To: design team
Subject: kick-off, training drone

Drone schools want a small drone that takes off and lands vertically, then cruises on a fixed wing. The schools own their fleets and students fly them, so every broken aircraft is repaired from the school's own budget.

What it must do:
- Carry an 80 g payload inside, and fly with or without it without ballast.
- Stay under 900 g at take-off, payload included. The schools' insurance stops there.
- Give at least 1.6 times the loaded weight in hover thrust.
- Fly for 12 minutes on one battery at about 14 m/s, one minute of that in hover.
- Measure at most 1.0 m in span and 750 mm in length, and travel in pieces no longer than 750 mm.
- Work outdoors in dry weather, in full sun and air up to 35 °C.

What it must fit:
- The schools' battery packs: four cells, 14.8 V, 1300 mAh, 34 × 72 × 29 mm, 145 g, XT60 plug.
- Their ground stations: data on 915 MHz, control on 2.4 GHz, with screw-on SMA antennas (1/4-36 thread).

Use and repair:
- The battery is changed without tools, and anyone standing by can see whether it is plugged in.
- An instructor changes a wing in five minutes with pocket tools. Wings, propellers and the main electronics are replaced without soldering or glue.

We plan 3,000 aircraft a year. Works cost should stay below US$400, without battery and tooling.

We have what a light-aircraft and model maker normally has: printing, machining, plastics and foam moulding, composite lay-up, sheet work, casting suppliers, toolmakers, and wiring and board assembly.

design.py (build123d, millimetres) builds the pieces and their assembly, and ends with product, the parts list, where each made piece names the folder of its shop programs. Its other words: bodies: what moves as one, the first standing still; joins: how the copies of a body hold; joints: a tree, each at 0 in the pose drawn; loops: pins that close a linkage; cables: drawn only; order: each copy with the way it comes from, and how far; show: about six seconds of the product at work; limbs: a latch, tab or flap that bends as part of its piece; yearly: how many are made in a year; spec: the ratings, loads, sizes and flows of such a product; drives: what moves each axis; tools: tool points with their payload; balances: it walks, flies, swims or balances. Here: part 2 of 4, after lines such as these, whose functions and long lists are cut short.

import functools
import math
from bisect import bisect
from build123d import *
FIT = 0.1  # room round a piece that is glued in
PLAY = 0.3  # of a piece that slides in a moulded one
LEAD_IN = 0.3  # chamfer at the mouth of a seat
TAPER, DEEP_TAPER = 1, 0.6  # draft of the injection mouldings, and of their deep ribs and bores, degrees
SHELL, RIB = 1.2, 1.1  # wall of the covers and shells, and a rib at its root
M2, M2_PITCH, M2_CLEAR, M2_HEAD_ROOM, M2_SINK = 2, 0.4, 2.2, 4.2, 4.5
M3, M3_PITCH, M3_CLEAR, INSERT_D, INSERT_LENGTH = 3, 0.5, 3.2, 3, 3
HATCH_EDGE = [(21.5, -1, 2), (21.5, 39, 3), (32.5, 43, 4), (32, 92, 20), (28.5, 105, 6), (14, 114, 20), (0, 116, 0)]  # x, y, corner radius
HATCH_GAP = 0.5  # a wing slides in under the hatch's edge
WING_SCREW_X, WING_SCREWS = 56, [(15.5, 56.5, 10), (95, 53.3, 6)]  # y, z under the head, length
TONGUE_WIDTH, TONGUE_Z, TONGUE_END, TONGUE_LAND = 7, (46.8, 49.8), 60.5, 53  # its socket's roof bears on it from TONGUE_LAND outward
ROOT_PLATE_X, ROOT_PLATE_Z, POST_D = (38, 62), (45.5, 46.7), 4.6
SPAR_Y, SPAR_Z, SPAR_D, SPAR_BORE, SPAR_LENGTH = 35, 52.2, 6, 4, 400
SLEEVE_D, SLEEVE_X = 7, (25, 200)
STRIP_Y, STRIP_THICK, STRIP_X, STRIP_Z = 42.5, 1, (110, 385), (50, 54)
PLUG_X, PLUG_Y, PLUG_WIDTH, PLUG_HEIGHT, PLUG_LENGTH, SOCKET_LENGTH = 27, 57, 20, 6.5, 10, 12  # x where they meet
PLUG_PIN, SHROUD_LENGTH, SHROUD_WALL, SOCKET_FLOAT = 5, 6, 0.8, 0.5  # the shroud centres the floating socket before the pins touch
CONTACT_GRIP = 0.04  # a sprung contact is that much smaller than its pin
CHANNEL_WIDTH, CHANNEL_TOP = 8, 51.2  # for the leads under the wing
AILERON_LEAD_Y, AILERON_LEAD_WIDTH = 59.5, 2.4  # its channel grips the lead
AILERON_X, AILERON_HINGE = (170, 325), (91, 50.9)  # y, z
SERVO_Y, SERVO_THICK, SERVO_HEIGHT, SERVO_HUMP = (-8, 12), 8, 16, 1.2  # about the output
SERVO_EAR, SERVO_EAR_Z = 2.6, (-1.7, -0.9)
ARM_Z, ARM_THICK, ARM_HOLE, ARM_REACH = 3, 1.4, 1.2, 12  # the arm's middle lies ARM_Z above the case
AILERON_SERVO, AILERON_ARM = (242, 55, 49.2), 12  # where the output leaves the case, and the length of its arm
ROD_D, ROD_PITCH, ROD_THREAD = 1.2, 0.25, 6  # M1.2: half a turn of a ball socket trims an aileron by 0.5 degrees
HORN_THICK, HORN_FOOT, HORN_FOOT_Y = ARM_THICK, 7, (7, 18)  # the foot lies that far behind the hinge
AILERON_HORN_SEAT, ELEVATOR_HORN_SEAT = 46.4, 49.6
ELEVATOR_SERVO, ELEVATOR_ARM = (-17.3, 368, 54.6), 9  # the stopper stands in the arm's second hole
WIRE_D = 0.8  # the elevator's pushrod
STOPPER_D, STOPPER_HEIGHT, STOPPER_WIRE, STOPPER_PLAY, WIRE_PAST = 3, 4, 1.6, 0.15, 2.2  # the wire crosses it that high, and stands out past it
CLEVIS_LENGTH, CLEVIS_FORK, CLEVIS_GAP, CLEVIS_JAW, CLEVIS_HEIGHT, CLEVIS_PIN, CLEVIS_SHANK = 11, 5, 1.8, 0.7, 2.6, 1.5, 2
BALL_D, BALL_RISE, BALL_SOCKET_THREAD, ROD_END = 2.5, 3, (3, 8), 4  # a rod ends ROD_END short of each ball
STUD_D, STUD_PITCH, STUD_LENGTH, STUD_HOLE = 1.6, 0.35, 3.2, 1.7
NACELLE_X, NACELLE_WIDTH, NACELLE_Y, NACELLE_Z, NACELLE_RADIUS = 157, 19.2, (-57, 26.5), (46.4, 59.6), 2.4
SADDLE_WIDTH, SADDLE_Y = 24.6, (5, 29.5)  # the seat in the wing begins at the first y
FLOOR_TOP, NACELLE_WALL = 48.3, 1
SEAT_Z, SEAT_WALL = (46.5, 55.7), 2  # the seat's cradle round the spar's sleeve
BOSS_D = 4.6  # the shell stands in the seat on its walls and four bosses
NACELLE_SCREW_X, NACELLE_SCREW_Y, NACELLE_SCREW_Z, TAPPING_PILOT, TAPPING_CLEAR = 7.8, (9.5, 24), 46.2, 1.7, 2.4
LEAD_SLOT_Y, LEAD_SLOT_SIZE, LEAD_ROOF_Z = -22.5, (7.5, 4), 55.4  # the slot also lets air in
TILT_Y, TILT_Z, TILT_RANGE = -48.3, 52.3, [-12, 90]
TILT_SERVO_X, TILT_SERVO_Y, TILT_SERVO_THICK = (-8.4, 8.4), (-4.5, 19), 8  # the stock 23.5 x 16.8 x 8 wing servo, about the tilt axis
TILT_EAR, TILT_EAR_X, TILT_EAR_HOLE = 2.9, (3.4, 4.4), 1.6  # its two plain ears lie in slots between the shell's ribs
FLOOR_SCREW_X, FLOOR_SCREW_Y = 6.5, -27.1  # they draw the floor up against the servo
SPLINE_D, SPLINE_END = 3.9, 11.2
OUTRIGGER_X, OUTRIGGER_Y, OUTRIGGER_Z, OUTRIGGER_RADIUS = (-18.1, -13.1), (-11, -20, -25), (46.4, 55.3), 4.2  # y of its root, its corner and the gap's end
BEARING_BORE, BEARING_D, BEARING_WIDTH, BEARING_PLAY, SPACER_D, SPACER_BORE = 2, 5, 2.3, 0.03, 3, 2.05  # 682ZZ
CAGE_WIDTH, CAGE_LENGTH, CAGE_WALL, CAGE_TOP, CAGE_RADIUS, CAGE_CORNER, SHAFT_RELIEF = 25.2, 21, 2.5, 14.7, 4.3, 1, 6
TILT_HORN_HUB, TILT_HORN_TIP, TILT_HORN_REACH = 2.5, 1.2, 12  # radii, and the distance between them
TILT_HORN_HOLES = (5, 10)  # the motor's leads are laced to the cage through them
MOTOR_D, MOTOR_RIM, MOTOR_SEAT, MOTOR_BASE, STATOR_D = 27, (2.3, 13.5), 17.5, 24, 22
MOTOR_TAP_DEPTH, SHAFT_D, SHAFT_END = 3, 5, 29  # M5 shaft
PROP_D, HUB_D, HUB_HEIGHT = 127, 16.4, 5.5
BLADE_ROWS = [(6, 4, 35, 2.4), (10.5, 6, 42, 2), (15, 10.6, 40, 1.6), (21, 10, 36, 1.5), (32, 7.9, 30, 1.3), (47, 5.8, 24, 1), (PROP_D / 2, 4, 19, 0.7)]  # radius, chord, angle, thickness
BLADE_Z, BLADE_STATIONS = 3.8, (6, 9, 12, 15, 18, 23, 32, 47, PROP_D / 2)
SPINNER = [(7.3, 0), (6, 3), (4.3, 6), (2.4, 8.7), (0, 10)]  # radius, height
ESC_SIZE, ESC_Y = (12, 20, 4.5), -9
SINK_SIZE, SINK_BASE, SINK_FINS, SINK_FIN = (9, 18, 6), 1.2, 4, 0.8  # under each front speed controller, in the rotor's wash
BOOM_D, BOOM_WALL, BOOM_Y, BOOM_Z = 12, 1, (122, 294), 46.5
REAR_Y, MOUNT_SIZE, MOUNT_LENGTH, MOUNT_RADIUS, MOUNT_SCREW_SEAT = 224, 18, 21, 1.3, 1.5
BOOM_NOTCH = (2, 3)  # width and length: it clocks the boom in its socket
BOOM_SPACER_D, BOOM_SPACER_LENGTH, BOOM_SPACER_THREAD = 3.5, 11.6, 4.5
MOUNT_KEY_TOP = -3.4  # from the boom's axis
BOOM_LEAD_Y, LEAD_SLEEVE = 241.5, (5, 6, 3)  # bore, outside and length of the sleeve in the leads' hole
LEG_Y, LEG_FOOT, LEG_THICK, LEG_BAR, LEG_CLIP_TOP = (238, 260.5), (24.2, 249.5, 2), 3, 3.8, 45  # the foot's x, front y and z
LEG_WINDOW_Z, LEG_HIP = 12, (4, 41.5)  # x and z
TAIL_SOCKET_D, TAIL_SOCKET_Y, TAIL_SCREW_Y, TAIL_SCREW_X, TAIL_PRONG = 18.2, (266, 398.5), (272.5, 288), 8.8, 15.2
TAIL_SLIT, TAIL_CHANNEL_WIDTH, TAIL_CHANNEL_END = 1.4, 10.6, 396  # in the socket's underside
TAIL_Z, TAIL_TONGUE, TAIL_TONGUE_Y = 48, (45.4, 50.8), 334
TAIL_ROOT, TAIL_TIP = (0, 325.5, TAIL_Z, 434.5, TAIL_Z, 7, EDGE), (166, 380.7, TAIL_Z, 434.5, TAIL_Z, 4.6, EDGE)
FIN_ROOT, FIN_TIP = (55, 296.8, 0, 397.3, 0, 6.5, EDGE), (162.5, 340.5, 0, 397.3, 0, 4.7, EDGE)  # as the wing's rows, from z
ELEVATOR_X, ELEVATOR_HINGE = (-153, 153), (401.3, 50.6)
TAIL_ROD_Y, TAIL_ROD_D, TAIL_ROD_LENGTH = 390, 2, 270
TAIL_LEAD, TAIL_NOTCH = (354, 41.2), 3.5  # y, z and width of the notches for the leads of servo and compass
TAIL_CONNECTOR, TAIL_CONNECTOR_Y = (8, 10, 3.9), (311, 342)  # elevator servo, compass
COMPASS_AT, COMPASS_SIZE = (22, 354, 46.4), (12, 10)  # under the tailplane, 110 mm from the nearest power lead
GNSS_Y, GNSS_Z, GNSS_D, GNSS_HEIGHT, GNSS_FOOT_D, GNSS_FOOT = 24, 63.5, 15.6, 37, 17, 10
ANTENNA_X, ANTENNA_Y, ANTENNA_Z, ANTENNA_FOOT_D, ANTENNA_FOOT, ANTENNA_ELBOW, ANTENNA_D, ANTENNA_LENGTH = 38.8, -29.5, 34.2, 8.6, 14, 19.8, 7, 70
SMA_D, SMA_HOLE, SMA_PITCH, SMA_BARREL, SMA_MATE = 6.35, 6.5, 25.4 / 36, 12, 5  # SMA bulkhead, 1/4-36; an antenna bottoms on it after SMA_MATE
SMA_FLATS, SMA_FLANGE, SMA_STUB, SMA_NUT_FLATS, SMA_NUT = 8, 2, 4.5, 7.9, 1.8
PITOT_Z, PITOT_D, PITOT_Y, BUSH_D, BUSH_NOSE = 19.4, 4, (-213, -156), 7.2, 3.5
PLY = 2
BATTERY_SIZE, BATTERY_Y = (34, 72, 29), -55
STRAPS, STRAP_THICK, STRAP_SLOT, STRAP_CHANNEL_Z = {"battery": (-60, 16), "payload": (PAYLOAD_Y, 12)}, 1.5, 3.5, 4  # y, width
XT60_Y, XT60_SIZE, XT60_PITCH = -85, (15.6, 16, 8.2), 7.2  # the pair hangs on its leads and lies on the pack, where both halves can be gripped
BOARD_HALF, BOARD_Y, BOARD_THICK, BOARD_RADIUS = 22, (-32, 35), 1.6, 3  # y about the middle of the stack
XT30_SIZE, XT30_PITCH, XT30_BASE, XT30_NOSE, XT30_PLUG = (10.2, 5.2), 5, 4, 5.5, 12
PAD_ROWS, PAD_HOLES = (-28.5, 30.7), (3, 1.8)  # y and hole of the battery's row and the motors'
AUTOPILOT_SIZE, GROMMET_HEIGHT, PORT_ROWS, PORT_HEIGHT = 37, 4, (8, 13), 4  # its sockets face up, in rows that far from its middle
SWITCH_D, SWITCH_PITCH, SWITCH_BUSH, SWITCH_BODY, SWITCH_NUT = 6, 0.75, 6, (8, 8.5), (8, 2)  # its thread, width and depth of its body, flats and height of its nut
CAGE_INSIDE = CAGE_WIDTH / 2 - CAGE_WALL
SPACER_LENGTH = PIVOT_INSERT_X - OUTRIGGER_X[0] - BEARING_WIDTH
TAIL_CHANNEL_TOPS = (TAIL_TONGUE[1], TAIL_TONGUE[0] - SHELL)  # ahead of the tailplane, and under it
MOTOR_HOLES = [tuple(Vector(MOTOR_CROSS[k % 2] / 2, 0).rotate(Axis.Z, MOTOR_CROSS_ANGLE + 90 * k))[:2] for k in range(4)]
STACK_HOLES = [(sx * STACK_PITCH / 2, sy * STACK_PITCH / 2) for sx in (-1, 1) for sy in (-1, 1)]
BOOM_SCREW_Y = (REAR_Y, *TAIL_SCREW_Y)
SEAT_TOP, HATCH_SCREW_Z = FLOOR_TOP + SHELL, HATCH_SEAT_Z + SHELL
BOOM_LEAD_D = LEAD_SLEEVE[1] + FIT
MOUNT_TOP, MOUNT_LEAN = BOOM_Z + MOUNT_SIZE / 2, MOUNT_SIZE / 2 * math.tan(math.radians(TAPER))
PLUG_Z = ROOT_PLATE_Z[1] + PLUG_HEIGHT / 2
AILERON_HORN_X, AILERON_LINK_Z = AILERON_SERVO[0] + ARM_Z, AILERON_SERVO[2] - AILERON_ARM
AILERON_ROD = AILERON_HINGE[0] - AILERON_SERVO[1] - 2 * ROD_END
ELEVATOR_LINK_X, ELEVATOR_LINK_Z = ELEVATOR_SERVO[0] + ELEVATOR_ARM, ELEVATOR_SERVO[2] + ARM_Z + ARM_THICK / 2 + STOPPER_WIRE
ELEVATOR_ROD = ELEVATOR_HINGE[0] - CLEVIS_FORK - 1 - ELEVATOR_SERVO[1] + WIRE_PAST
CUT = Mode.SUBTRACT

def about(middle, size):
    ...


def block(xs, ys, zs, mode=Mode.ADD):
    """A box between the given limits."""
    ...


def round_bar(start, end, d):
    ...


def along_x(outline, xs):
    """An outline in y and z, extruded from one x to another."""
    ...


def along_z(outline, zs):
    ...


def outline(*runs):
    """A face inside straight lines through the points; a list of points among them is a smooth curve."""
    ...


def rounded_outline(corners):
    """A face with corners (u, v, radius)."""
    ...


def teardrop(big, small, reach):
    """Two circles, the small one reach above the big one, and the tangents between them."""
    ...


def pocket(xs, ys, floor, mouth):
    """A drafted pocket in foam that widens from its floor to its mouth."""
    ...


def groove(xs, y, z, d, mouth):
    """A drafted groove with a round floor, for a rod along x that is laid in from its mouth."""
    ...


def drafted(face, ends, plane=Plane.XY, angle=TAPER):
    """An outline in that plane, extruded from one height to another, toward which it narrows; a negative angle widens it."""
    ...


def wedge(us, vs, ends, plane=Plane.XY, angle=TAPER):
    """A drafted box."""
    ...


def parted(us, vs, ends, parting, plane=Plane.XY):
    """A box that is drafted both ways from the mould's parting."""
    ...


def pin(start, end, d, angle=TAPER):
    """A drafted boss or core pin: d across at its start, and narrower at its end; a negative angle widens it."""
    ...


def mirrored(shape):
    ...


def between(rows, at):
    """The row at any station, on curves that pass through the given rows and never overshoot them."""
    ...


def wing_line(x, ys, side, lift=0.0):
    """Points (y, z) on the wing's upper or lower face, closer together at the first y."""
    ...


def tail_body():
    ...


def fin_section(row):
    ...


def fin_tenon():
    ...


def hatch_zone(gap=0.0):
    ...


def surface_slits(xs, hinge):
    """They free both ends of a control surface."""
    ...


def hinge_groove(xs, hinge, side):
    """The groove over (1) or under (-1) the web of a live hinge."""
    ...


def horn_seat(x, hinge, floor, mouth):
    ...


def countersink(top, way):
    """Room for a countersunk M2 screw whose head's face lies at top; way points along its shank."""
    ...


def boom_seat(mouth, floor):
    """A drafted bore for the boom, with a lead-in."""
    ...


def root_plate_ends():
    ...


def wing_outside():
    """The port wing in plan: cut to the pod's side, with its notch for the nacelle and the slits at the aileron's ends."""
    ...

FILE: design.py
def wing_pockets():
    """Moulded from below."""
    (x, y, z), mouth, room = AILERON_SERVO, 40, 2 * FIT
    plate_x, plate_y = (ROOT_PLATE_X[0] - FIT, ROOT_PLATE_X[1] + FIT), root_plate_ends()
    return [
        groove((15, SLEEVE_X[1] + FIT), SPAR_Y, SPAR_Z, SLEEVE_D + FIT, mouth),
        pocket((STRIP_X[0] - FIT, STRIP_X[1] + FIT), about(STRIP_Y, STRIP_THICK + FIT), STRIP_Z[1], mouth),
        pocket(plate_x, (plate_y[0] - FIT, plate_y[1] + FIT), ROOT_PLATE_Z[1], mouth),
        *[pocket(plate_x, about(sy, TONGUE_WIDTH + 2 * SHELL + 2 * room), TONGUE_Z[1] + FIT + SHELL, mouth) for sy, _, _ in WING_SCREWS],
        *[pocket((15, ROOT_PLATE_X[0] + 1), about(sy, TONGUE_WIDTH + 2 * PLAY), TONGUE_Z[1] + PLAY, mouth) for sy, _, _ in WING_SCREWS],
        pocket((15, PLUG_X + PLUG_LENGTH + 17), about(PLUG_Y, PLUG_WIDTH + 2 * SHELL + room), PLUG_Z + PLUG_HEIGHT / 2, mouth),
        pocket((PLUG_X, NACELLE_X), about(PLUG_Y, CHANNEL_WIDTH), CHANNEL_TOP, mouth),
        pocket((NACELLE_X, x - SERVO_HEIGHT + 1), about(AILERON_LEAD_Y, AILERON_LEAD_WIDTH), CHANNEL_TOP, mouth),
        pocket(about(NACELLE_X, CHANNEL_WIDTH), (SPAR_Y, PLUG_Y), CHANNEL_TOP, mouth),
        pocket(about(NACELLE_X - 2, CHANNEL_WIDTH + 3), about(PLUG_Y - 2, CHANNEL_WIDTH + 3), CHANNEL_TOP, mouth),  # where the leads turn
        pocket(about(NACELLE_X, SADDLE_WIDTH + room), (SADDLE_Y[1] - 1, STRIP_Y), SEAT_Z[1] + FIT / 2, mouth),
        pocket((x - SERVO_HEIGHT - FIT, x + ARM_Z + 2.5), (y + SERVO_Y[0] - FIT, y + SERVO_Y[1] + FIT), z + SERVO_THICK / 2, mouth),
        pocket((x + SERVO_EAR_Z[0] - room, x + SERVO_EAR_Z[1] + room), (STRIP_Y, y), z + SERVO_THICK / 2, mouth),
        hinge_groove(AILERON_X, AILERON_HINGE, -1), horn_seat(AILERON_HORN_X, AILERON_HINGE, AILERON_HORN_SEAT, mouth)]


def wing_recesses():
    """Moulded from above: the hinge's groove, the holes for the posts, and a rebate that is level along the span, so that it passes under the hatch's edge."""
    edge_x = max(x for x, _, _ in HATCH_EDGE)
    floor = wing_line(edge_x, (SPAR_Y, HATCH_EDGE[-1][1]), 1, -SHELL - HATCH_GAP)
    rebate = along_x(outline(floor, (floor[-1][0], 70), (floor[0][0], 70)), (15, 40)) & hatch_zone(2 * FIT)
    return [rebate, hinge_groove(AILERON_X, AILERON_HINGE, 1), *[round_bar((WING_SCREW_X, y, TONGUE_Z[1]), (WING_SCREW_X, y, 70), POST_D + FIT) for y, _, _ in WING_SCREWS]]


@functools.cache
def make_wing_left():
    with BuildPart() as wing:
        add(wing_outside())
        for tool in wing_pockets() + wing_recesses():
            add(tool, mode=CUT)
    return wing.part


def make_wing_right():
    return mirrored(make_wing_left())


def tongue_channel(y):
    """Open underneath. Its roof comes down on the tongue where the screw draws them together."""
    floor, (mouth, _) = ROOT_PLATE_Z[0] - 1, ROOT_PLATE_X
    lean = (TONGUE_Z[1] - floor) * math.tan(math.radians(TAPER))
    stations = [(mouth - 1, LEAD_IN, PLAY), (mouth + 1, 0, PLAY), (TONGUE_LAND - 2, 0, PLAY), (TONGUE_LAND, 0, 0), (TONGUE_END + PLAY, 0, 0)]  # x, lead-in, room over the tongue
    rims = [(x, *about(y, TONGUE_WIDTH + 2 * (FIT + flare)), TONGUE_Z[1] + room) for x, flare, room in stations]
    return Solid.make_loft([Wire.make_polygon([(x + lean, fore - lean, floor), (x + lean, aft + lean, floor), (x, aft, roof), (x, fore, roof)]) for x, fore, aft, roof in rims], ruled=True)


@functools.cache
def make_root_plate_left():
    (bottom, top), plug_end, roof = ROOT_PLATE_Z, PLUG_X + PLUG_LENGTH, TONGUE_Z[1] + FIT + SHELL
    with BuildPart() as plate:
        add(wedge(ROOT_PLATE_X, root_plate_ends(), ROOT_PLATE_Z))
        add(wedge((PLUG_X, plug_end + SHELL), about(PLUG_Y, PLUG_WIDTH + 2 * SHELL + FIT), (bottom, top + 4)))  # cradle of the wing's plug
        add(wedge((PLUG_X - 1, plug_end), about(PLUG_Y, PLUG_WIDTH + FIT), (top, top + 5), angle=-TAPER), mode=CUT)
        add(wedge((PLUG_X, plug_end + 2 * SHELL), about(PLUG_Y, PLUG_WIDTH - 4), (top, top + 5), angle=-TAPER), mode=CUT)
        for y, seat, _ in WING_SCREWS:  # a channel for each tongue, and a post up to the screw's head
            add(wedge(ROOT_PLATE_X, about(y, TONGUE_WIDTH + 2 * SHELL + 2 * FIT), (bottom, roof)))
            add(pin((WING_SCREW_X, y, roof), (WING_SCREW_X, y, seat), POST_D))
            add([tongue_channel(y), pin((WING_SCREW_X, y, TONGUE_Z[1] - 1), (WING_SCREW_X, y, seat), M2_CLEAR, -DEEP_TAPER)], mode=CUT)
    return plate.part


def make_root_plate_right():
    return mirrored(make_root_plate_left())


def horn(seat, eye):
    """A control horn about its hinge line: a foot glued on the surface at height seat, and a blade to the eye."""
    way, (front, rear) = math.copysign(1, eye), HORN_FOOT_Y
    with BuildPart() as part:
        add(parted(HORN_FOOT_Y, (seat, seat + way * SHELL), about(0, HORN_FOOT), 0, Plane.YZ))
        blade = [(front + 0.5, seat + way * SHELL / 2), (rear - 2, seat + way * SHELL / 2), (1.2, eye + way * 1.6), (-1.2, eye - way * 1.6)]
        add(along_x(outline(*blade), about(0, HORN_THICK)))
        add(round_bar((-HORN_THICK / 2, 0, eye), (HORN_THICK / 2, 0, eye), 4.4))
        add(round_bar((-HORN_THICK, 0, eye), (HORN_THICK, 0, eye), STUD_HOLE), mode=CUT)
    return part.part


def make_aileron_horn():
    return horn(AILERON_HORN_SEAT - AILERON_HINGE[1], AILERON_LINK_Z - AILERON_HINGE[1])


def make_elevator_horn():
    return horn(ELEVATOR_HORN_SEAT - ELEVATOR_HINGE[1], ELEVATOR_LINK_Z - ELEVATOR_HINGE[1])


def pushrod(d, length):
    with BuildPart() as rod:
        with BuildSketch():
            Circle(d / 2)
        extrude(amount=length)
    return rod.part


def make_aileron_rod():
    return pushrod(ROD_D, AILERON_ROD)


def make_elevator_rod():
    return pushrod(WIRE_D, ELEVATOR_ROD)


# ---------------------------------------------------------------- nacelles

def floor_screws():
    return [(side * FLOOR_SCREW_X, FLOOR_SCREW_Y) for side in (-1, 1)]


def nacelle_screws():
    return [(side * NACELLE_SCREW_X, y) for side in (-1, 1) for y in NACELLE_SCREW_Y]


def nacelle_bar(wall, roof, rear):
    """The shell's outside, or with a wall and a roof its room: drafted from the floor up, and rounded along the top."""
    top, front = NACELLE_Z[1] - roof, NACELLE_Y[0] + wall
    with BuildPart() as bar:
        add(wedge(about(0, NACELLE_WIDTH - 2 * wall), (front, rear), (FLOOR_TOP, top)))
        fillet(bar.faces().sort_by(Axis.Z)[-1].edges().filter_by(Axis.Y), NACELLE_RADIUS - wall)
        if not wall:
            fillet([edge for edge in bar.faces().sort_by(Axis.Y)[0].edges() if edge.center().Z > FLOOR_TOP + FIT], 1)
    return bar.part


def under_saddle(lift=0.0):
    """The room that the wing and the nacelle's seat take."""
    line = wing_line(NACELLE_X, (SADDLE_Y[0] - 3 * FIT, SADDLE_Y[1] + 1), 1, lift - SHELL)
    return along_x(outline([(y - lift, z) for y, z in line], (line[-1][0], 40), (line[0][0] - lift - 2 * FIT, 40)), about(0, SADDLE_WIDTH + 2))


def outrigger_plan(wall=0.0):
    (outer, inner), (root, corner, gap), shell = OUTRIGGER_X, OUTRIGGER_Y, -NACELLE_WIDTH / 2
    if wall:
        side = outer + 0.5 + wall
        return outline((shell - 0.2, root - 2 * wall), (side, corner - wall / 2), (side, TILT_Y + OUTRIGGER_RADIUS + 0.6), (inner - wall, TILT_Y + OUTRIGGER_RADIUS + 0.6), (inner - wall, gap + wall), (shell - 0.2, gap + wall))
    return rounded_outline([(shell + 0.6, root + 0.6, 0), (outer + 0.5, corner, 0), (outer + 0.5, TILT_Y, 0), (inner, TILT_Y, 0), (inner, gap, 2.5), (shell + 0.6, gap, 0)])


def nacelle_cores():
    """Moulded from below: the notch for the servo's output, the hollow of the outrigger, and the screws' pilots."""
    return [groove((TILT_SERVO_X[1] - 1, SPLINE_END + 1), TILT_Y, TILT_Z, 2 * TILT_HORN_HUB + 0.6, 40),
            drafted(outrigger_plan(NACELLE_WALL), (OUTRIGGER_Z[0], OUTRIGGER_Z[1] - SHELL)),
            *[round_bar((x, y, FLOOR_TOP), (x, y, NACELLE_SCREW_Z + 10.1), TAPPING_PILOT) for x, y in nacelle_screws() + floor_screws()]]


def bearing_seat():
    """Moulded from the side."""
    (outer, inner), r = OUTRIGGER_X, (BEARING_D + BEARING_PLAY) / 2
    depth, shoulder = inner - outer, BEARING_D / 2 - 0.5
    profile = outline((0, 0), (r + LEAD_IN, 0), (r, LEAD_IN), (r, BEARING_WIDTH), (shoulder, BEARING_WIDTH), (shoulder, depth), (0, depth))
    return Plane((outer, TILT_Y, TILT_Z), z_dir=(1, 0, 0)) * Solid.revolve(Plane.XZ * profile, 360, Axis.Z)


@functools.cache
def make_nacelle_left():
    half, roof, (outer, inner) = NACELLE_WIDTH / 2, NACELLE_Z[1] - SHELL / 2, OUTRIGGER_X
    servo_front, servo_rear = TILT_Y + TILT_SERVO_Y[0] - FIT, TILT_Y + TILT_SERVO_Y[1] + FIT
    nose = wing_line(NACELLE_X, (0, SADDLE_Y[1]), 1, 0.2)
    with BuildPart() as room:
        add([nacelle_bar(NACELLE_WALL, SHELL, NACELLE_SCREW_Y[1]), under_saddle()])
        for y in (TILT_Y, servo_rear - 4):  # ribs that bear on the servo
            add(wedge((-half, half), about(y, RIB), (roof, TILT_Z + TILT_SERVO_THICK / 2)), mode=CUT)
        for y in (FLOOR_SCREW_Y, OUTRIGGER_Y[1], OUTRIGGER_Y[0]):  # ribs that tie the outrigger's root to the far wall
            add(wedge((-half, half), about(y, RIB), (roof, LEAD_ROOF_Z)), mode=CUT)
        inside_ear, outside_ear = about(TILT_EAR_X[0] - FIT - RIB / 2, RIB), about(TILT_EAR_X[1] + FIT + RIB / 2, RIB)
        for xs, ys in ((inside_ear, (NACELLE_Y[0], servo_front)), (outside_ear, (NACELLE_Y[0], servo_front)), (inside_ear, (servo_rear, servo_rear + TILT_EAR + 0.6))):  # slots for its ears
            add(wedge(xs, ys, (roof, SEAT_TOP), angle=DEEP_TAPER), mode=CUT)
        for side in (-1, 1):  # bosses for the floor's screws, which also stop the servo; the walls run on to the seat
            add(wedge((side * outside_ear[0], side * half), about(FLOOR_SCREW_Y, 2 * (FLOOR_SCREW_Y - servo_rear)), (roof, FLOOR_TOP), angle=DEEP_TAPER), mode=CUT)
            add(wedge(about(side * (half - NACELLE_WALL / 2 - FIT), SHELL + FIT), (0, NACELLE_SCREW_Y[1]), (roof, SEAT_TOP), angle=DEEP_TAPER), mode=CUT)
        add([pin((x, y, roof), (x, y, SEAT_TOP), BOSS_D) for x, y in nacelle_screws()], mode=CUT)
    with BuildPart() as shell:
        add(along_z(outrigger_plan(), (OUTRIGGER_Z[0], FLOOR_TOP)))  # the outrigger carries the cage's idle side
        block((-half - PLAY, 0), NACELLE_Y, (40, FLOOR_TOP), CUT)
        add([drafted(outrigger_plan(), (FLOOR_TOP, OUTRIGGER_Z[1])), round_bar((outer, TILT_Y, TILT_Z), (inner, TILT_Y, TILT_Z), 2 * OUTRIGGER_RADIUS)])
        add(nacelle_bar(0, 0, NACELLE_Y[1]))
        add(along_x(outline(nose, (SADDLE_Y[1], FLOOR_TOP), (-FIT, FLOOR_TOP)), about(0, SADDLE_WIDTH)) & wedge(about(0, SADDLE_WIDTH), (-1, SADDLE_Y[1] + 1), (FLOOR_TOP, 62)))  # saddle on the wing
        for tool in (room.part, bearing_seat(), *nacelle_cores()):
            add(tool, mode=CUT)
    return shell.part


def make_nacelle_right():
    return mirrored(make_nacelle_left())


def seat_recesses():
    """Moulded from above: the groove for the spar's sleeve, and a hollow at each side of the leads."""
    inner, outer, rear = CHANNEL_WIDTH / 2 + SEAT_WALL, SADDLE_WIDTH / 2 - SEAT_WALL, STRIP_Y - SEAT_WALL
    hollows = [wedge((side * inner, side * outer), (SADDLE_Y[1] + SHELL, rear), (SEAT_Z[1], FLOOR_TOP)) for side in (-1, 1)]
    return [groove(about(0, SADDLE_WIDTH + 2), SPAR_Y, SPAR_Z, SLEEVE_D + FIT, 60), *hollows]


def seat_channels():
    """For the leads, from below."""
    xs = about(0, CHANNEL_WIDTH + 3 * PLAY)
    return [wedge(xs, (0, STRIP_Y + 1), (45, CHANNEL_TOP)), wedge(xs, (SPAR_Y, STRIP_Y + 1), (45, 58))]


def make_nacelle_seat():
    """Glued to the spar's sleeve, the stiffener and the foam. The screws clamp its ledges between shell and floor"""
    (front, rear), half, back = SADDLE_Y, SADDLE_WIDTH / 2, STRIP_Y - STRIP_THICK / 2 - FIT / 2
    cheek = along_x(outline(wing_line(NACELLE_X, SADDLE_Y, 1, -SHELL - 2 * FIT), (rear, FLOOR_TOP), (front, FLOOR_TOP)), (-half, half))
    with BuildPart() as seat:
        add(wedge((-half, half), SADDLE_Y, (FLOOR_TOP, SEAT_TOP)))  # ledges
        add([cheek & wedge((side * (half - SEAT_WALL), side * half), (front, rear + 1), (FLOOR_TOP, 60)) for side in (-1, 1)])
        add(wedge((-half, half), (rear - 0.6, back), (FLOOR_TOP, SEAT_Z[1])))  # cradle
        add(wedge((-half, half), (rear + 2 * FIT, back), (FLOOR_TOP, SEAT_Z[0])))
        for tool in seat_recesses() + seat_channels():
            add(tool, mode=CUT)
        add([round_bar((x, y, FLOOR_TOP), (x, y, SEAT_TOP), TAPPING_CLEAR) for x, y in nacelle_screws()], mode=CUT)
    return seat.part


def floor_cores():
    """Moulded from above: a trough and a slot for the leads, the window for the heat sink, and the screws' holes."""
    through = (NACELLE_SCREW_Z, FLOOR_TOP)
    with BuildSketch(mode=Mode.PRIVATE) as slot:
        with Locations((0, LEAD_SLOT_Y)):
            SlotOverall(*LEAD_SLOT_SIZE)
    return [wedge(about(0, CHANNEL_WIDTH), (SADDLE_Y[0] - 1, SADDLE_Y[1] + 1), (FLOOR_TOP - 0.9, FLOOR_TOP), angle=-TAPER),
            along_z(slot.sketch, through),
            wedge(about(0, SINK_SIZE[0] + 2 * PLAY), about(ESC_Y, SINK_SIZE[1] + 2 * PLAY), through, angle=-TAPER),
            *[round_bar((x, y, through[0]), (x, y, through[1]), TAPPING_CLEAR) for x, y in nacelle_screws() + floor_screws()]]


def make_nacelle_floor():
    inside, bottom, front = NACELLE_WIDTH - 2 * NACELLE_WALL - 2 * FIT, NACELLE_Z[0], NACELLE_Y[0]
    with BuildPart() as floor:
        with BuildSketch(Plane.XZ.offset(-front)):
            with Locations((0, sum(NACELLE_Z) / 2)):
                RectangleRounded(NACELLE_WIDTH, NACELLE_Z[1] - bottom, NACELLE_RADIUS)
        extrude(amount=front - SADDLE_Y[0])
        fillet(floor.faces().sort_by(Axis.Y)[0].edges(), 1)
        split(bisect_by=Plane.XY.offset(FLOOR_TOP), keep=Keep.BOTTOM)
        add([round_bar((x, y, bottom), (x, y, FLOOR_TOP), BOSS_D) for x, y in floor_screws()])  # pads under the screws' heads
        for side in (-1, 1):  # lips that centre it in the shell
            block((side * (inside / 2 - 1), side * inside / 2), (LEAD_SLOT_Y, -1), (FLOOR_TOP, FLOOR_TOP + 1.5))
        block(about(0, SADDLE_WIDTH), SADDLE_Y, (NACELLE_SCREW_Z, FLOOR_TOP))
        add(floor_cores(), mode=CUT)
    return floor.part


def cage_outline():
    """Seen along the tilt axis: the motor's plate, and an arm that narrows to the pivot."""
    half, under = CAGE_LENGTH / 2, CAGE_TOP - CAGE_WALL
    turn = math.atan2(under, half) - math.acos(CAGE_RADIUS / math.hypot(half, under))
    y, z = CAGE_RADIUS * math.cos(turn), CAGE_RADIUS * math.sin(turn)
    sides = Wire.make_polygon([(y, z), (half, under), (half, CAGE_TOP), (-half, CAGE_TOP), (-half, under), (-y, z)], close=False)
    face = Face(Wire([*sides.edges(), Edge.make_three_point_arc((-y, z), (0, -CAGE_RADIUS), (y, z))]))
    return face.fillet_2d(CAGE_CORNER, [v for v in face.vertices() if v.Y > under - FIT])


def cage_side_cores():
    """Moulded from the sides: the teardrop that keys the servo's horn, and the hole for the pivot's insert."""
    return [along_x(teardrop(TILT_HORN_HUB, TILT_HORN_TIP, TILT_HORN_REACH), (CAGE_INSIDE, CAGE_WIDTH / 2)), round_bar((-CAGE_WIDTH / 2, 0, 0), (-CAGE_INSIDE, 0, 0), INSERT_D)]


def make_cage():
    with BuildPart() as cage:
        add(along_x(cage_outline(), about(0, CAGE_WIDTH)))
        add(wedge((-CAGE_INSIDE, CAGE_INSIDE), about(0, 30), (CAGE_TOP - CAGE_WALL, -10), angle=-DEEP_TAPER), mode=CUT)
        add(wedge((0, SPLINE_END + FIT), about(0, SPLINE_D + PLAY), (0, -10), angle=-TAPER), mode=CUT)  # the spline passes here as the cage is set on
        add(cage_side_cores(), mode=CUT)
        with Locations(*[Plane((x, y, CAGE_TOP - CAGE_WALL), z_dir=(0, 0, -1)) for x, y in MOTOR_HOLES]):
            CounterSinkHole(M2_CLEAR / 2, M2_SINK / 2, CAGE_WALL, 90)
        add(round_bar((0, 0, CAGE_TOP - CAGE_WALL), (0, 0, CAGE_TOP), SHAFT_RELIEF), mode=CUT)  # frees the end of the motor's shaft
    return cage.part


def make_pivot_spacer():
    with BuildPart() as spacer:
        with BuildSketch():
            Circle(SPACER_D / 2)
            Circle(SPACER_BORE / 2, mode=CUT)
        extrude(amount=SPACER_LENGTH)
    return spacer.part


# ---------------------------------------------------------------- boom and tail

def make_boom():
    width, length = BOOM_NOTCH
    with BuildPart() as boom:
        with BuildSketch(Plane.XZ):
            Circle(BOOM_D / 2)
            Circle(BOOM_D / 2 - BOOM_WALL, mode=CUT)
        extrude(amount=BOOM_Y[0] - BOOM_Y[1])
        add([round_bar((-BOOM_D, y - BOOM_Y[0], 0), (BOOM_D, y - BOOM_Y[0], 0), BOOM_SPACER_D + FIT) for y in BOOM_SCREW_Y], mode=CUT)
        add(round_bar((0, BOOM_LEAD_Y - BOOM_Y[0], 0), (0, BOOM_LEAD_Y - BOOM_Y[0], BOOM_D), BOOM_LEAD_D), mode=CUT)
        block(about(0, width + 2 * FIT), (0, length + PLAY), (0, BOOM_D), CUT)
    return boom.part


def make_boom_spacer():  # glued across the boom; a countersunk screw goes into each end, and no thread touches the leads
    with BuildPart() as spacer:
        with BuildSketch():
            Circle(BOOM_SPACER_D / 2)
        extrude(amount=BOOM_SPACER_LENGTH)
        chamfer(spacer.edges().filter_by(GeomType.CIRCLE), LEAD_IN)
        add(round_bar((0, 0, 0), (0, 0, BOOM_SPACER_LENGTH), M2 - M2_PITCH), mode=CUT)
        add([round_bar((0, 0, z), (0, 0, z + BOOM_SPACER_THREAD), M2) for z in (0, BOOM_SPACER_LENGTH - BOOM_SPACER_THREAD)], mode=CUT)
    return spacer.part


def mount_block():
    """Rear mount and its key as one block round the boom."""
    with BuildPart() as whole:
        add(wedge(about(0, MOUNT_SIZE + 2 * MOUNT_LEAN), about(0, MOUNT_LENGTH + 2 * MOUNT_LEAN), about(0, MOUNT_SIZE)))
        fillet(whole.edges(), MOUNT_RADIUS)
        add(round_bar((0, -MOUNT_LENGTH, 0), (0, MOUNT_LENGTH, 0), BOOM_D + FIT), mode=CUT)
    return whole.part


def mount_slot():
    """Seen along the boom: the way by which the mount lifts off it, with a lead-in."""
    r, half = (BOOM_D + FIT) / 2, MOUNT_SIZE / 2
    side = [(r, 0), (r + MOUNT_LEAN, LEAD_IN - half), (r + MOUNT_LEAN + LEAD_IN + 1, -half - 1)]
    flanks = Wire.make_polygon([*side, *[(-x, z) for x, z in reversed(side)]], close=False)
    return Face(Wire([*flanks.edges(), Edge.make_three_point_arc((-r, 0), (0, r), (r, 0))]))


def mount_cores():
    """Moulded from below: the slot, and the wells for the heads of the motor's screws."""
    half = MOUNT_SIZE / 2
    slot = Solid.extrude(Plane.XZ.offset(-MOUNT_LENGTH) * mount_slot(), (0, -2 * MOUNT_LENGTH, 0))
    return [slot, *[pin((x, y, half - MOUNT_SCREW_SEAT), (x, y, -half), M2_HEAD_ROOM, -DEEP_TAPER) for x, y in MOTOR_HOLES]]


def mount_countersink(side):
    return countersink((side * MOUNT_SIZE / 2, 0, 0), (-side, 0, 0))


def make_rear_mount():  # a saddle: with its two screws out it lifts off the boom, and the motor's screws lie open
    with BuildPart() as mount:
        add(mount_block())
        add([*mount_cores(), *[mount_countersink(side) for side in (-1, 1)]], mode=CUT)
        add([round_bar((x, y, 0), (x, y, MOUNT_SIZE / 2), M2_CLEAR) for x, y in MOTOR_HOLES], mode=CUT)
    return mount.part

def make_mount_key():  # glued under the boom, it closes the saddle and keeps the rotor's axis upright
    with BuildPart() as key:
        add(mount_block())
        add(wedge(about(0, BOOM_D - FIT + 2 * MOUNT_LEAN), about(0, 2 * MOUNT_LENGTH), (-MOUNT_SIZE / 2, MOUNT_KEY_TOP)), mode=Mode.INTERSECT)
    return key.part


def make_tail_leg():
    (front, rear), (foot_x, foot_y, foot_z) = LEG_Y, LEG_FOOT
    clip, (hip_x, hip_z) = (BOOM_D + FIT) / 2, LEG_HIP
    with BuildPart() as leg:
        with BuildSketch(Plane.XZ.offset(-front)):
            add(outline((foot_x - LEG_THICK / 2, foot_z), (foot_x + LEG_THICK / 2, foot_z), (hip_x + LEG_THICK / 2, hip_z), (hip_x - LEG_THICK / 2, hip_z)))
            mirror(about=Plane.YZ)
            with Locations((0, BOOM_Z)):  # two saddles under the boom
                Circle(clip + 2.4)
                Circle(clip, mode=CUT)
        extrude(amount=front - rear)
        knee = (front, hip_z - 4)
        side = rounded_outline([(foot_y, foot_z, 1.5), (rear, foot_z, 1.5), (rear, LEG_CLIP_TOP, 0), (front, LEG_CLIP_TOP, 0), (*knee, 3)])
        add(along_x(side, (-30, 30)), mode=Mode.INTERSECT)
        sill = foot_y + (front - foot_y) * (LEG_WINDOW_Z - foot_z) / (knee[1] - foot_z)
        window = rounded_outline([(sill + LEG_BAR, LEG_WINDOW_Z, 1.5), (rear - LEG_BAR, LEG_WINDOW_Z, 1.5), (rear - LEG_BAR, BOOM_Z, 0), (front + LEG_BAR, BOOM_Z, 0), (front + LEG_BAR, knee[1], 3)])
        add(along_x(window, (-30, 30)), mode=CUT)
    return leg.part


def tail_channels():
    """Moulded from below: they hollow the socket, and the leads and their plugs are laid in them."""
    return [wedge(about(0, TAIL_CHANNEL_WIDTH), (BOOM_Y[1], end), (30, top)) for top, end in zip(TAIL_CHANNEL_TOPS, (TAIL_TONGUE_Y - 1.5, TAIL_CHANNEL_END))]


def tail_slit():
    """It lets the screws draw the socket tight on the boom."""
    return wedge(about(0, TAIL_SLIT), (TAIL_SOCKET_Y[0] - 1, BOOM_Y[1] + 1), (BOOM_Z - TAIL_SOCKET_D / 2, BOOM_Z))


def make_tail_socket():
    (front, rear), half = TAIL_SOCKET_Y, TAIL_PRONG / 2
    with BuildPart() as socket:
        add(round_bar((0, front, BOOM_Z), (0, rear, BOOM_Z), TAIL_SOCKET_D))
        fillet(socket.faces().sort_by(Axis.Y)[0].edges(), 1.8)
        fillet(socket.faces().sort_by(Axis.Y)[-1].edges(), 3)
        for side in (-1, 1):  # flats for the tailplane's shoulders, and the slot for its tongue
            block((side * half, side * 12), (TAIL_ROOT[1] + 2, rear), (30, 60), CUT)
            add(wedge((TAIL_TONGUE_Y, rear + 1), TAIL_TONGUE, (0, side * 12), Plane.YZ, -DEEP_TAPER), mode=CUT)
        block(about(0, TAIL_PRONG), (FIN_ROOT[1] - FIT, rear), (FIN_ROOT[0], 60), CUT)  # the fin's seat
        for tool in (fin_tenon(), boom_seat(front, BOOM_Y[1] + 0.5), tail_slit(), *tail_channels(), groove((-12, 12), *TAIL_LEAD, TAIL_NOTCH, 30)):
            add(tool, mode=CUT)
        add([countersink((side * TAIL_SCREW_X, y, BOOM_Z), (-side, 0, 0)) for side in (-1, 1) for y in TAIL_SCREW_Y], mode=CUT)
    return socket.part


@functools.cache
def tailplane_outside():
    x, y, _ = ELEVATOR_SERVO
    with BuildPart() as tailplane:
        add(tail_body())
        add(surface_slits(ELEVATOR_X, ELEVATOR_HINGE), mode=CUT)
        block(about(0, TAIL_PRONG + FIT), (TAIL_ROOT[1] - 1, TAIL_TONGUE_Y + FIT), (35, 60), CUT)  # for the socket
        block(about(x, SERVO_THICK + FIT), (y + SERVO_Y[0] - FIT / 2, y + SERVO_Y[1] + FIT / 2), (35, 60), CUT)
    return tailplane.part


def tailplane_seat(floor, mouth):
    return pocket(about(0, TAIL_PRONG + FIT), (TAIL_TONGUE_Y - 1, TAIL_SOCKET_Y[1] + FIT), floor, mouth)


def tailplane_pockets():
    (x, y, z), (width, length) = COMPASS_AT, COMPASS_SIZE
    return [tailplane_seat(TAIL_TONGUE[0], 40), hinge_groove(ELEVATOR_X, ELEVATOR_HINGE, -1), pocket(about(x, width + 2 * FIT), about(y, length + 2 * FIT), z, 40),
            groove(about(0, TAIL_ROD_LENGTH + 2 * FIT), TAIL_ROD_Y, TAIL_TONGUE[0] + TAIL_ROD_D / 2 + FIT, TAIL_ROD_D + FIT, 40)]


def tailplane_recesses():
    return [tailplane_seat(TAIL_TONGUE[1], 56), hinge_groove(ELEVATOR_X, ELEVATOR_HINGE, 1), horn_seat(ELEVATOR_LINK_X, ELEVATOR_HINGE, ELEVATOR_HORN_SEAT, 56)]


def make_tailplane():
    with BuildPart() as tailplane:
        add(tailplane_outside())
        for tool in tailplane_pockets() + tailplane_recesses():
            add(tool, mode=CUT)
    return tailplane.part


def make_fin():
    with BuildPart() as fin:
        add([Solid.make_loft([fin_section(row) for row in (FIN_ROOT, FIN_TIP)], ruled=True), fin_tenon()])
    return fin.part


# ---------------------------------------------------------------- bought units

def make_motor_base():
    with BuildPart() as base:
        Cylinder(MOTOR_BASE / 2, MOTOR_RIM[0] - 0.3, align=(Align.CENTER, Align.CENTER, Align.MIN))
        add([round_bar((x, y, 0), (x, y, MOTOR_TAP_DEPTH + 0.5), 4) for x, y in MOTOR_HOLES])
        add(round_bar((0, 0, 0), (0, 0, MOTOR_RIM[1] - 1), 9))  # bearing tube that carries the stator
        add([round_bar((x, y, 0), (x, y, MOTOR_TAP_DEPTH + 0.5), 2) for x, y in MOTOR_HOLES], mode=CUT)
        add(round_bar((0, 0, 0), (0, 0, MOTOR_SEAT), 3.06), mode=CUT)
    return base.part


def make_motor_windings():
    with BuildPart() as stator:
        add(round_bar((0, 0, 6.3), (0, 0, 10.3), STATOR_D))
        with BuildSketch(Plane.XY.offset(4.3)):
            with PolarLocations(7.4, 12):
                RectangleRounded(5.4, 2.2, 1)
        extrude(amount=8.4)  # twelve coils
        add(round_bar((0, 0, 0), (0, 0, MOTOR_SEAT), 9), mode=CUT)
    return stator.part


def make_motor_bell():
    r, (low, high) = MOTOR_D / 2, MOTOR_RIM
    with BuildPart() as bell:
        with BuildSketch(Plane.XZ):
            add(outline((STATOR_D / 2 + 0.3, low), (r - 0.4, low), (r, low + 0.4), (r, high - 0.5), (r - 0.5, high), (r - 2, high + 0.2), (5.6, MOTOR_SEAT - 1.3), (5.6, MOTOR_SEAT),
                        (SHAFT_D / 2, MOTOR_SEAT), (SHAFT_D / 2, SHAFT_END - 0.5), (SHAFT_D / 2 - 0.5, SHAFT_END), (0, SHAFT_END), (0, 0.5), (1.5, 0.5), (1.5, high - 0.6), (4.6, high - 0.6),
                        (5.6, MOTOR_SEAT - 2.8), (STATOR_D / 2 + 0.3, high - 0.6)))
        revolve(axis=Axis.Z)
        with BuildSketch(Plane.XY.offset(high - 1.5)):  # six windows between the spokes
            Circle(r - 2.2)
            Circle(5.8, mode=CUT)
            with PolarLocations(r / 2, 6):
                Rectangle(r, 3.6, mode=CUT)
        extrude(amount=5, mode=CUT)
    return bell.part


@functools.cache
def make_propeller_anticlockwise():  # seen from above
    sections = []
    for radius in BLADE_STATIONS:
        chord, angle, thick = between(BLADE_ROWS, radius)
        lean = math.radians(angle)
        forward = Vector(0, math.cos(lean), math.sin(lean))
        middle = Vector(radius, 0, BLADE_Z) - forward * (chord - BLADE_ROWS[-1][1]) * 0.25
        points = [middle + forward * chord / 2 * math.cos(k * math.pi / 6) + forward.cross(Vector(1, 0, 0)) * thick / 2 * math.sin(k * math.pi / 6) for k in range(12)]
        sections.append(Wire([Edge.make_spline(points, periodic=True, parameters=list(range(len(points) + 1)))]))
    with BuildPart() as prop:
        with BuildSketch(Plane.XZ):
            add(outline((SHAFT_D / 2 + 0.05, 0), [(HUB_D / 2, 0), (HUB_D / 2 - 0.25, HUB_HEIGHT / 2), (SPINNER[0][0], HUB_HEIGHT)], (SHAFT_D / 2 + 0.05, HUB_HEIGHT)))
        revolve(axis=Axis.Z)
        with PolarLocations(0, 3):
            add(Solid.make_loft(sections, ruled=True))
    return prop.part


def make_propeller_clockwise():
    with BuildPart() as prop:
        add(make_propeller_anticlockwise().mirror(Plane.XZ))
    return prop.part


def make_spinner_nut():
    depth = SHAFT_END - MOTOR_SEAT - HUB_HEIGHT + 0.8
    with BuildPart() as nut:
        with BuildSketch(Plane.XZ):
            add(outline(list(SPINNER), (0, depth), (SHAFT_D / 2, depth), (SHAFT_D / 2, 0)))
        revolve(axis=Axis.Z)
    return nut.part


def module(width, length, height, *parts):
    """A small electronic unit that lies on z = 0; parts are its sockets and chips, as (x, y, width, length, height)."""
    with BuildPart() as unit:
        with BuildSketch():
            RectangleRounded(width, length, 1.5)
        extrude(amount=height)
        for x, y, w, l, h in parts:
            block(about(x, w), about(y, l), (height, height + h))
    return unit.part


def make_speed_controller():
    with BuildPart() as esc:
        Box(*ESC_SIZE, align=(Align.CENTER, Align.CENTER, Align.MIN))
        fillet(esc.edges().filter_by(Axis.Y), 0.4)
    return esc.part


def make_heat_sink():  # its base lies at z = 0, fins down
    width, length, height = SINK_SIZE
    with BuildPart() as sink:
        with BuildSketch(Plane.XZ):
            Rectangle(width, SINK_BASE, align=(Align.CENTER, Align.MAX))
            with GridLocations((width - SINK_FIN) / (SINK_FINS - 1), 0, SINK_FINS, 1):
                Rectangle(SINK_FIN, height, align=(Align.CENTER, Align.MAX))
        extrude(amount=length / 2, both=True)
    return sink.part


def make_tilt_servo_case():
    front, rear = TILT_SERVO_Y
    with BuildPart() as case:
        block(TILT_SERVO_X, TILT_SERVO_Y, about(0, TILT_SERVO_THICK))
        fillet(case.edges().filter_by(Axis.X), 0.8)
        block(TILT_EAR_X, (front - TILT_EAR, rear + TILT_EAR), about(0, TILT_SERVO_THICK - 1.6))
        add([round_bar((0, y, 0), (TILT_SERVO_X[1], y, 0), TILT_EAR_HOLE) for y in (front - TILT_EAR / 2, rear + TILT_EAR / 2)], mode=CUT)
        add(round_bar((TILT_SERVO_X[1] - 3, 0, 0), (TILT_SERVO_X[1], 0, 0), SPLINE_D + 0.06), mode=CUT)
    return case.part


def make_tilt_servo_output():
    with BuildPart() as output:
        add(round_bar((TILT_SERVO_X[1] - 2.95, 0, 0), (SPLINE_END, 0, 0), SPLINE_D))
        add(round_bar((SPLINE_END - 4, 0, 0), (SPLINE_END, 0, 0), 2), mode=CUT)
    return output.part


def make_tilt_horn():
    face = CAGE_WIDTH / 2
    with BuildPart() as part:
        add(along_x(teardrop(TILT_HORN_HUB, TILT_HORN_TIP, TILT_HORN_REACH), (CAGE_INSIDE, face)))
        add(round_bar((TILT_SERVO_X[1] + 0.3, 0, 0), (CAGE_INSIDE, 0, 0), 2 * TILT_HORN_HUB))
        add(round_bar((0, 0, 0), (SPLINE_END, 0, 0), SPLINE_D), mode=CUT)
        add(countersink((face, 0, 0), (-1, 0, 0)), mode=CUT)
        add([round_bar((CAGE_INSIDE, 0, z), (face, 0, z), ARM_HOLE) for z in TILT_HORN_HOLES], mode=CUT)
    return part.part


def ring(bore, outside, height):
    with BuildPart() as part:
        with BuildSketch():
            Circle(outside / 2)
            Circle(bore / 2, mode=CUT)
        extrude(amount=height)
    return part.part


def make_bearing_inner():
    return ring(BEARING_BORE, 3.1, BEARING_WIDTH)


def make_bearing_outer():
    with BuildPart() as outer:
        add(ring(3.16, BEARING_D, BEARING_WIDTH))
        add([round_bar((0, 0, z), (0, 0, z + 0.25), 4.2) for z in (0, BEARING_WIDTH - 0.25)], mode=CUT)  # the shields lie sunk
    return outer.part


def make_servo_case():
    with BuildPart() as case:
        block(about(0, SERVO_THICK), SERVO_Y, (-SERVO_HEIGHT, 0))
        fillet(case.edges().filter_by(Axis.Z), 0.6)
        block(about(0, SERVO_THICK), (SERVO_Y[0] - SERVO_EAR, SERVO_Y[0] + 1), SERVO_EAR_Z)
        add([round_bar((0, 0, 0), (0, 0, SERVO_HUMP), SERVO_THICK - 0.4), round_bar((0, -4, 0), (0, -4, SERVO_HUMP - 0.6), 4.6)])
        add(round_bar((0, 0, -1), (0, 0, SERVO_HUMP), 3.56), mode=CUT)
    return case.part


def make_servo_arm(link):  # link: where the hole lies that is opened for a stud
    low, high = about(ARM_Z, ARM_THICK)
    with BuildPart() as arm:
        add(round_bar((0, 0, -0.95), (0, 0, low), 3.5))
        add(round_bar((0, 0, SERVO_HUMP + 0.3), (0, 0, high), 5.6))
        add(along_z(teardrop(2.5, 1.6, ARM_REACH).rotate(Axis.Z, -90), (low, high)))
        add(round_bar((0, 0, high), (0, 0, high + 0.7), 3))  # head of its screw
        add([round_bar((x, 0, low), (x, 0, high), STUD_HOLE if x == link else ARM_HOLE) for x in range(ARM_REACH - 6, ARM_REACH + 1, 3)], mode=CUT)
    return arm.part


def make_ball_stud():
    with BuildPart() as stud:
        Sphere(BALL_D / 2)
        add([round_bar((0, 0, 0), (0, 0, -BALL_RISE), 1.1), round_bar((0, 0, 0.8 - BALL_RISE), (0, 0, -BALL_RISE), 2.4), round_bar((0, 0, -BALL_RISE), (0, 0, -BALL_RISE - STUD_LENGTH), STUD_D)])
    return stud.part


def make_ball_socket():  # it snaps on its ball and off again; its nylon grips the rod's thread, and on the ball it cannot unscrew
    floor, mouth = BALL_SOCKET_THREAD
    with BuildPart() as socket:
        Cylinder(2, 1.4)
        add(round_bar((0, 1.5, 0), (0, mouth, 0), 2 * ROD_D))
        Sphere(BALL_D / 2 + 0.03, mode=CUT)
        add(round_bar((0, floor, 0), (0, mouth, 0), ROD_D), mode=CUT)
    return socket.part


def make_link_stopper():  # it swivels in the servo's arm; its set screw bears on the wire, whose axis is y
    foot, shoulder = -STOPPER_WIRE, -STOPPER_WIRE - ARM_THICK - STOPPER_PLAY
    with BuildPart() as stopper:
        add(round_bar((0, 0, foot), (0, 0, foot + STOPPER_HEIGHT), STOPPER_D))
        chamfer(stopper.edges().group_by(Axis.Z)[-1], 0.2)
        add(round_bar((0, 0, foot), (0, 0, shoulder - 1.6), STUD_D))
        add([round_bar((0, -STOPPER_D, 0), (0, STOPPER_D, 0), WIRE_D + 0.04), round_bar((0, 0, 0), (0, 0, STOPPER_HEIGHT), STUD_D)], mode=CUT)
    return stopper.part


def make_clevis():  # about its pin; one jaw springs open to take the horn
    width = CLEVIS_GAP + 2 * CLEVIS_JAW
    with BuildPart() as clevis:
        with BuildSketch(Plane.YZ):
            with Locations((-CLEVIS_FORK / 2, 0)):
                SlotCenterToCenter(CLEVIS_FORK, CLEVIS_HEIGHT)
        extrude(amount=width / 2, both=True)
        add(round_bar((0, -CLEVIS_FORK, 0), (0, -CLEVIS_LENGTH, 0), CLEVIS_SHANK))
        block(about(0, CLEVIS_GAP), (0.8 - CLEVIS_FORK, CLEVIS_HEIGHT), about(0, CLEVIS_HEIGHT), CUT)
        add(round_bar((-CLEVIS_GAP / 2, 0, 0), (CLEVIS_GAP / 2 - FIT, 0, 0), CLEVIS_PIN))
        add(round_bar((0, -CLEVIS_FORK, 0), (0, -CLEVIS_LENGTH, 0), WIRE_D + FIT / 2), mode=CUT)
    return clevis.part


def make_spar():
    return ring(SPAR_BORE, SPAR_D, SPAR_LENGTH)


def make_spar_sleeve():
    return ring(SPAR_D + FIT, SLEEVE_D, SLEEVE_X[1] - SLEEVE_X[0])


def make_wing_stiffener():
    with BuildPart() as strip:
        Box(STRIP_X[1] - STRIP_X[0], STRIP_THICK, STRIP_Z[1] - STRIP_Z[0])
    return strip.part


def make_tail_stiffener():
    with BuildPart() as rod:
        Cylinder(TAIL_ROD_D / 2, TAIL_ROD_LENGTH)
    return rod.part


PLUG_PINS = [(-7, 0, 2), (7, 0, 2), *[(y, z, 0.8) for y in (-2.5, 0, 2.5) for z in (-1.1, 1.1)]]  # y, z, diameter: two for power, six for signals


def make_wing_plug():
    with BuildPart() as plug:
        block((-SHROUD_LENGTH, PLUG_LENGTH), about(0, PLUG_WIDTH), about(0, PLUG_HEIGHT))
        block((-SHROUD_LENGTH, 0), about(0, PLUG_WIDTH - 2 * SHROUD_WALL), about(0, PLUG_HEIGHT - 2 * SHROUD_WALL), CUT)
        chamfer(plug.faces().sort_by(Axis.X)[0].inner_wires()[0].edges(), 0.5)
        add([round_bar((-PLUG_PIN, y, z), (0, y, z), d) for y, z, d in PLUG_PINS])
    return plug.part


def make_wing_socket():
    step = 2 * SHROUD_WALL + FIT
    with BuildPart() as socket:
        block((-SOCKET_LENGTH, -SHROUD_LENGTH), about(0, PLUG_WIDTH), about(0, PLUG_HEIGHT))
        block((-SHROUD_LENGTH, 0), about(0, PLUG_WIDTH - step), about(0, PLUG_HEIGHT - step))
        chamfer(socket.faces().sort_by(Axis.X)[-1].edges(), 0.5)
        for y, z, d in PLUG_PINS:
            with Locations(Plane((0, y, z), z_dir=(1, 0, 0))):
                CounterSinkHole((d - CONTACT_GRIP) / 2, d / 2 + 0.2, PLUG_PIN + 0.5, 90)
    return socket.part


def make_sma_socket():  # its flange bears on z = 0
    with BuildPart() as socket:
        with BuildSketch():
            RegularPolygon(SMA_FLATS / 2, 6, major_radius=False)
        extrude(amount=-SMA_FLANGE)
        add([round_bar((0, 0, 0), (0, 0, SMA_BARREL), SMA_D), round_bar((0, 0, -SMA_FLANGE), (0, 0, -SMA_STUB), 3)])
    return socket.part


def make_safety_switch():  # its shoulder bears on z = 0
    width, depth = SWITCH_BODY
    with BuildPart() as switch:
        block(about(0, width), about(0, width), (-depth, 0))
        add([round_bar((0, 0, 0), (0, 0, SWITCH_BUSH), SWITCH_D), round_bar((0, 0, SWITCH_BUSH), (0, 0, SWITCH_BUSH + 2), 3.5)])
    return switch.part


def make_gnss_antenna():
    with BuildPart() as antenna:
        add([round_bar((0, 0, 0), (0, 0, GNSS_FOOT), GNSS_FOOT_D), round_bar((0, 0, GNSS_FOOT), (0, 0, GNSS_HEIGHT), GNSS_D)])
        fillet(antenna.edges().group_by(Axis.Z)[-1], 0.8)
        add(round_bar((0, 0, 0), (0, 0, SMA_MATE), SMA_D), mode=CUT)
    return antenna.part


def make_elbow_antenna():
    with BuildPart() as antenna:
        add(round_bar((0, 0, 0), (ANTENNA_FOOT, 0, 0), ANTENNA_FOOT_D))
        fillet(antenna.edges().filter_by(GeomType.CIRCLE), 0.6)
        add(ring(ANTENNA_FOOT_D - 0.4, 10, 0.4).rotate(Axis.Y, 90).moved(Pos(6, 0, 0)), mode=CUT)  # between the nut and the swivel
        with BuildPart() as whip:
            add(round_bar((ANTENNA_ELBOW, -4.5, 0), (ANTENNA_ELBOW, ANTENNA_LENGTH, 0), ANTENNA_D))
            fillet(whip.edges().filter_by(GeomType.CIRCLE), 1.2)
            block(about(ANTENNA_ELBOW, 10), (-6, 2), about(0, 2.6), CUT)  # fork of the elbow
        block((ANTENNA_FOOT - 1, ANTENNA_ELBOW + 1.5), about(0, 4.4), about(0, 2.6))
        add(round_bar((0, 0, 0), (SMA_MATE, 0, 0), SMA_D), mode=CUT)
    return antenna.part


def make_pitot_tube():
    r, length = PITOT_D / 2, PITOT_Y[1] - PITOT_Y[0]
    with BuildPart() as tube:
        with BuildSketch(Plane.XY):  # radius, y
            add(outline((0.4, 0), [(0.7, 0), (1.4, 2.2), (r, 6)], (r, length), (1.1, length), (1.1, length + 5), (0.4, length + 5)))
        revolve(axis=Axis.Y)
        add(round_bar((0, length - 2.5, 1), (0, length - 2.5, 6), 2.2))  # nipple for the static pressure
    return tube.part


def make_battery():
    with BuildPart() as pack:
        Box(*BATTERY_SIZE, align=(Align.CENTER, Align.CENTER, Align.MIN))
        fillet(pack.edges(), 2.5)
    return pack.part


def make_strap(name, load_height):  # round the tray and what lies on it
    width, height = BATTERY_SIZE[0], load_height + PLY
    with BuildPart() as strap:
        with BuildSketch(Plane.XZ):
            with Locations((0, height / 2)):
                RectangleRounded(width + 2 * STRAP_THICK, height + 2 * STRAP_THICK, STRAP_THICK + 2 * FIT)
                RectangleRounded(width, height, 2 * FIT, mode=CUT)
        extrude(amount=STRAPS[name][1] / 2, both=True)
    return strap.part


def xt60_outline(width, height):
    return outline((-width / 2, -height / 2), (width / 2 - 2.5, -height / 2), (width / 2, 2.5 - height / 2), (width / 2, height / 2 - 2.5), (width / 2 - 2.5, height / 2), (-width / 2, height / 2))


def make_xt60_socket():  # XT60, mouth toward -y
    with BuildPart() as socket:
        extrude(Plane.XZ * xt60_outline(XT60_SIZE[0], XT60_SIZE[2]), amount=XT60_SIZE[1], dir=(0, 1, 0))
        extrude(Plane.XZ * xt60_outline(13.6, 6.2), amount=7.5, dir=(0, 1, 0), mode=CUT)
    return socket.part


def make_xt60_plug():
    with BuildPart() as plug:
        extrude(Plane.XZ * xt60_outline(XT60_SIZE[0], XT60_SIZE[2]), amount=XT60_SIZE[1] / 2, dir=(0, -1, 0))
        extrude(Plane.XZ * xt60_outline(13.56, 6.16), amount=7.3, dir=(0, 1, 0))
    return plug.part


def xt30_outline(wall=0.0):
    """Round at the minus pin, square at the plus pin, which lies toward +x."""
    u, v = (size / 2 - wall for size in XT30_SIZE)
    return rounded_outline([(u, -v, 0.3), (u, v, 0.3), (-u, v, v - FIT), (-u, -v, v - FIT)])


def make_xt30_socket():  # XT30, upright on the board
    with BuildPart() as socket:
        add([along_z(xt30_outline(), (0, XT30_BASE)), along_z(xt30_outline(0.68), (XT30_BASE, XT30_BASE + XT30_NOSE))])
        add([round_bar((x, 0, 0), (x, 0, -BOARD_THICK - 0.4), PAD_HOLES[1] - 2 * FIT) for x in about(0, XT30_PITCH)])
    return socket.part


def make_xt30_plug():
    with BuildPart() as plug:
        add(along_z(xt30_outline(), (0, XT30_PLUG)))
        add(along_z(xt30_outline(0.7), (0, XT30_NOSE + 2 * FIT)), mode=CUT)
    return plug.part


def make_tail_connector():  # plug and socket as mated
    width, length, height = TAIL_CONNECTOR
    with BuildPart() as pair:
        block(about(0, width), (-length / 2, length / 4), (-height, 0))
        block(about(0, width - 1.2), (length / 4, length / 2), (0.35 - height, -0.35))
    return pair.part


def make_autopilot():
    low, high = about(GROMMET_HEIGHT / 2, BOARD_THICK)
    with BuildPart() as unit:
        with BuildSketch(Plane.XY.offset(low)):
            RectangleRounded(AUTOPILOT_SIZE, AUTOPILOT_SIZE, 3)
        extrude(amount=BOARD_THICK)
        add([round_bar((x, y, 0), (x, y, GROMMET_HEIGHT), 6) for x, y in STACK_HOLES])  # damping grommets
        add([round_bar((x, y, 0), (x, y, GROMMET_HEIGHT), M3_CLEAR) for x, y in STACK_HOLES], mode=CUT)
        block(about(0, 10), about(0, 10), (high, high + 1.5))  # processor
        for side in (-1, 1):  # four rows of keyed sockets, open to the hatch
            block(about(0, 21), about(side * PORT_ROWS[1], 5), (high, high + PORT_HEIGHT))
            block(about(side * PORT_ROWS[0], 5), about(0, 18), (high, high + PORT_HEIGHT))
    return unit.part


def make_gnss_receiver():
    return module(20, 22, 2, (0, 0, 12, 12, 2.2), (0, -9, 8, 3.5, 3))


def make_data_radio():
    return module(28, 20, 2, (-1, -1, 17, 14, 2.5), (0, 8, 10, 3.5, 4))


def make_control_receiver():
    return module(12, 19, 2, (0, -2, 7, 8, 1.2), (0, 7.5, 8, 3.5, 3))


def make_compass():
    return module(*COMPASS_SIZE, 1.6, (3.5, 0, 3.5, 6, 2.5), (-2, 0, 3, 3, 1))


def make_airspeed_sensor():
    with BuildPart() as sensor:
        add(module(15, 20, 1.6, (0, -3, 11, 11, 6), (0, 8, 8, 3.5, 4)))
        add([round_bar((x, -8, 5), (x, -13, 5), 2.2) for x in (-2.5, 2.5)])  # nipples
    return sensor.part
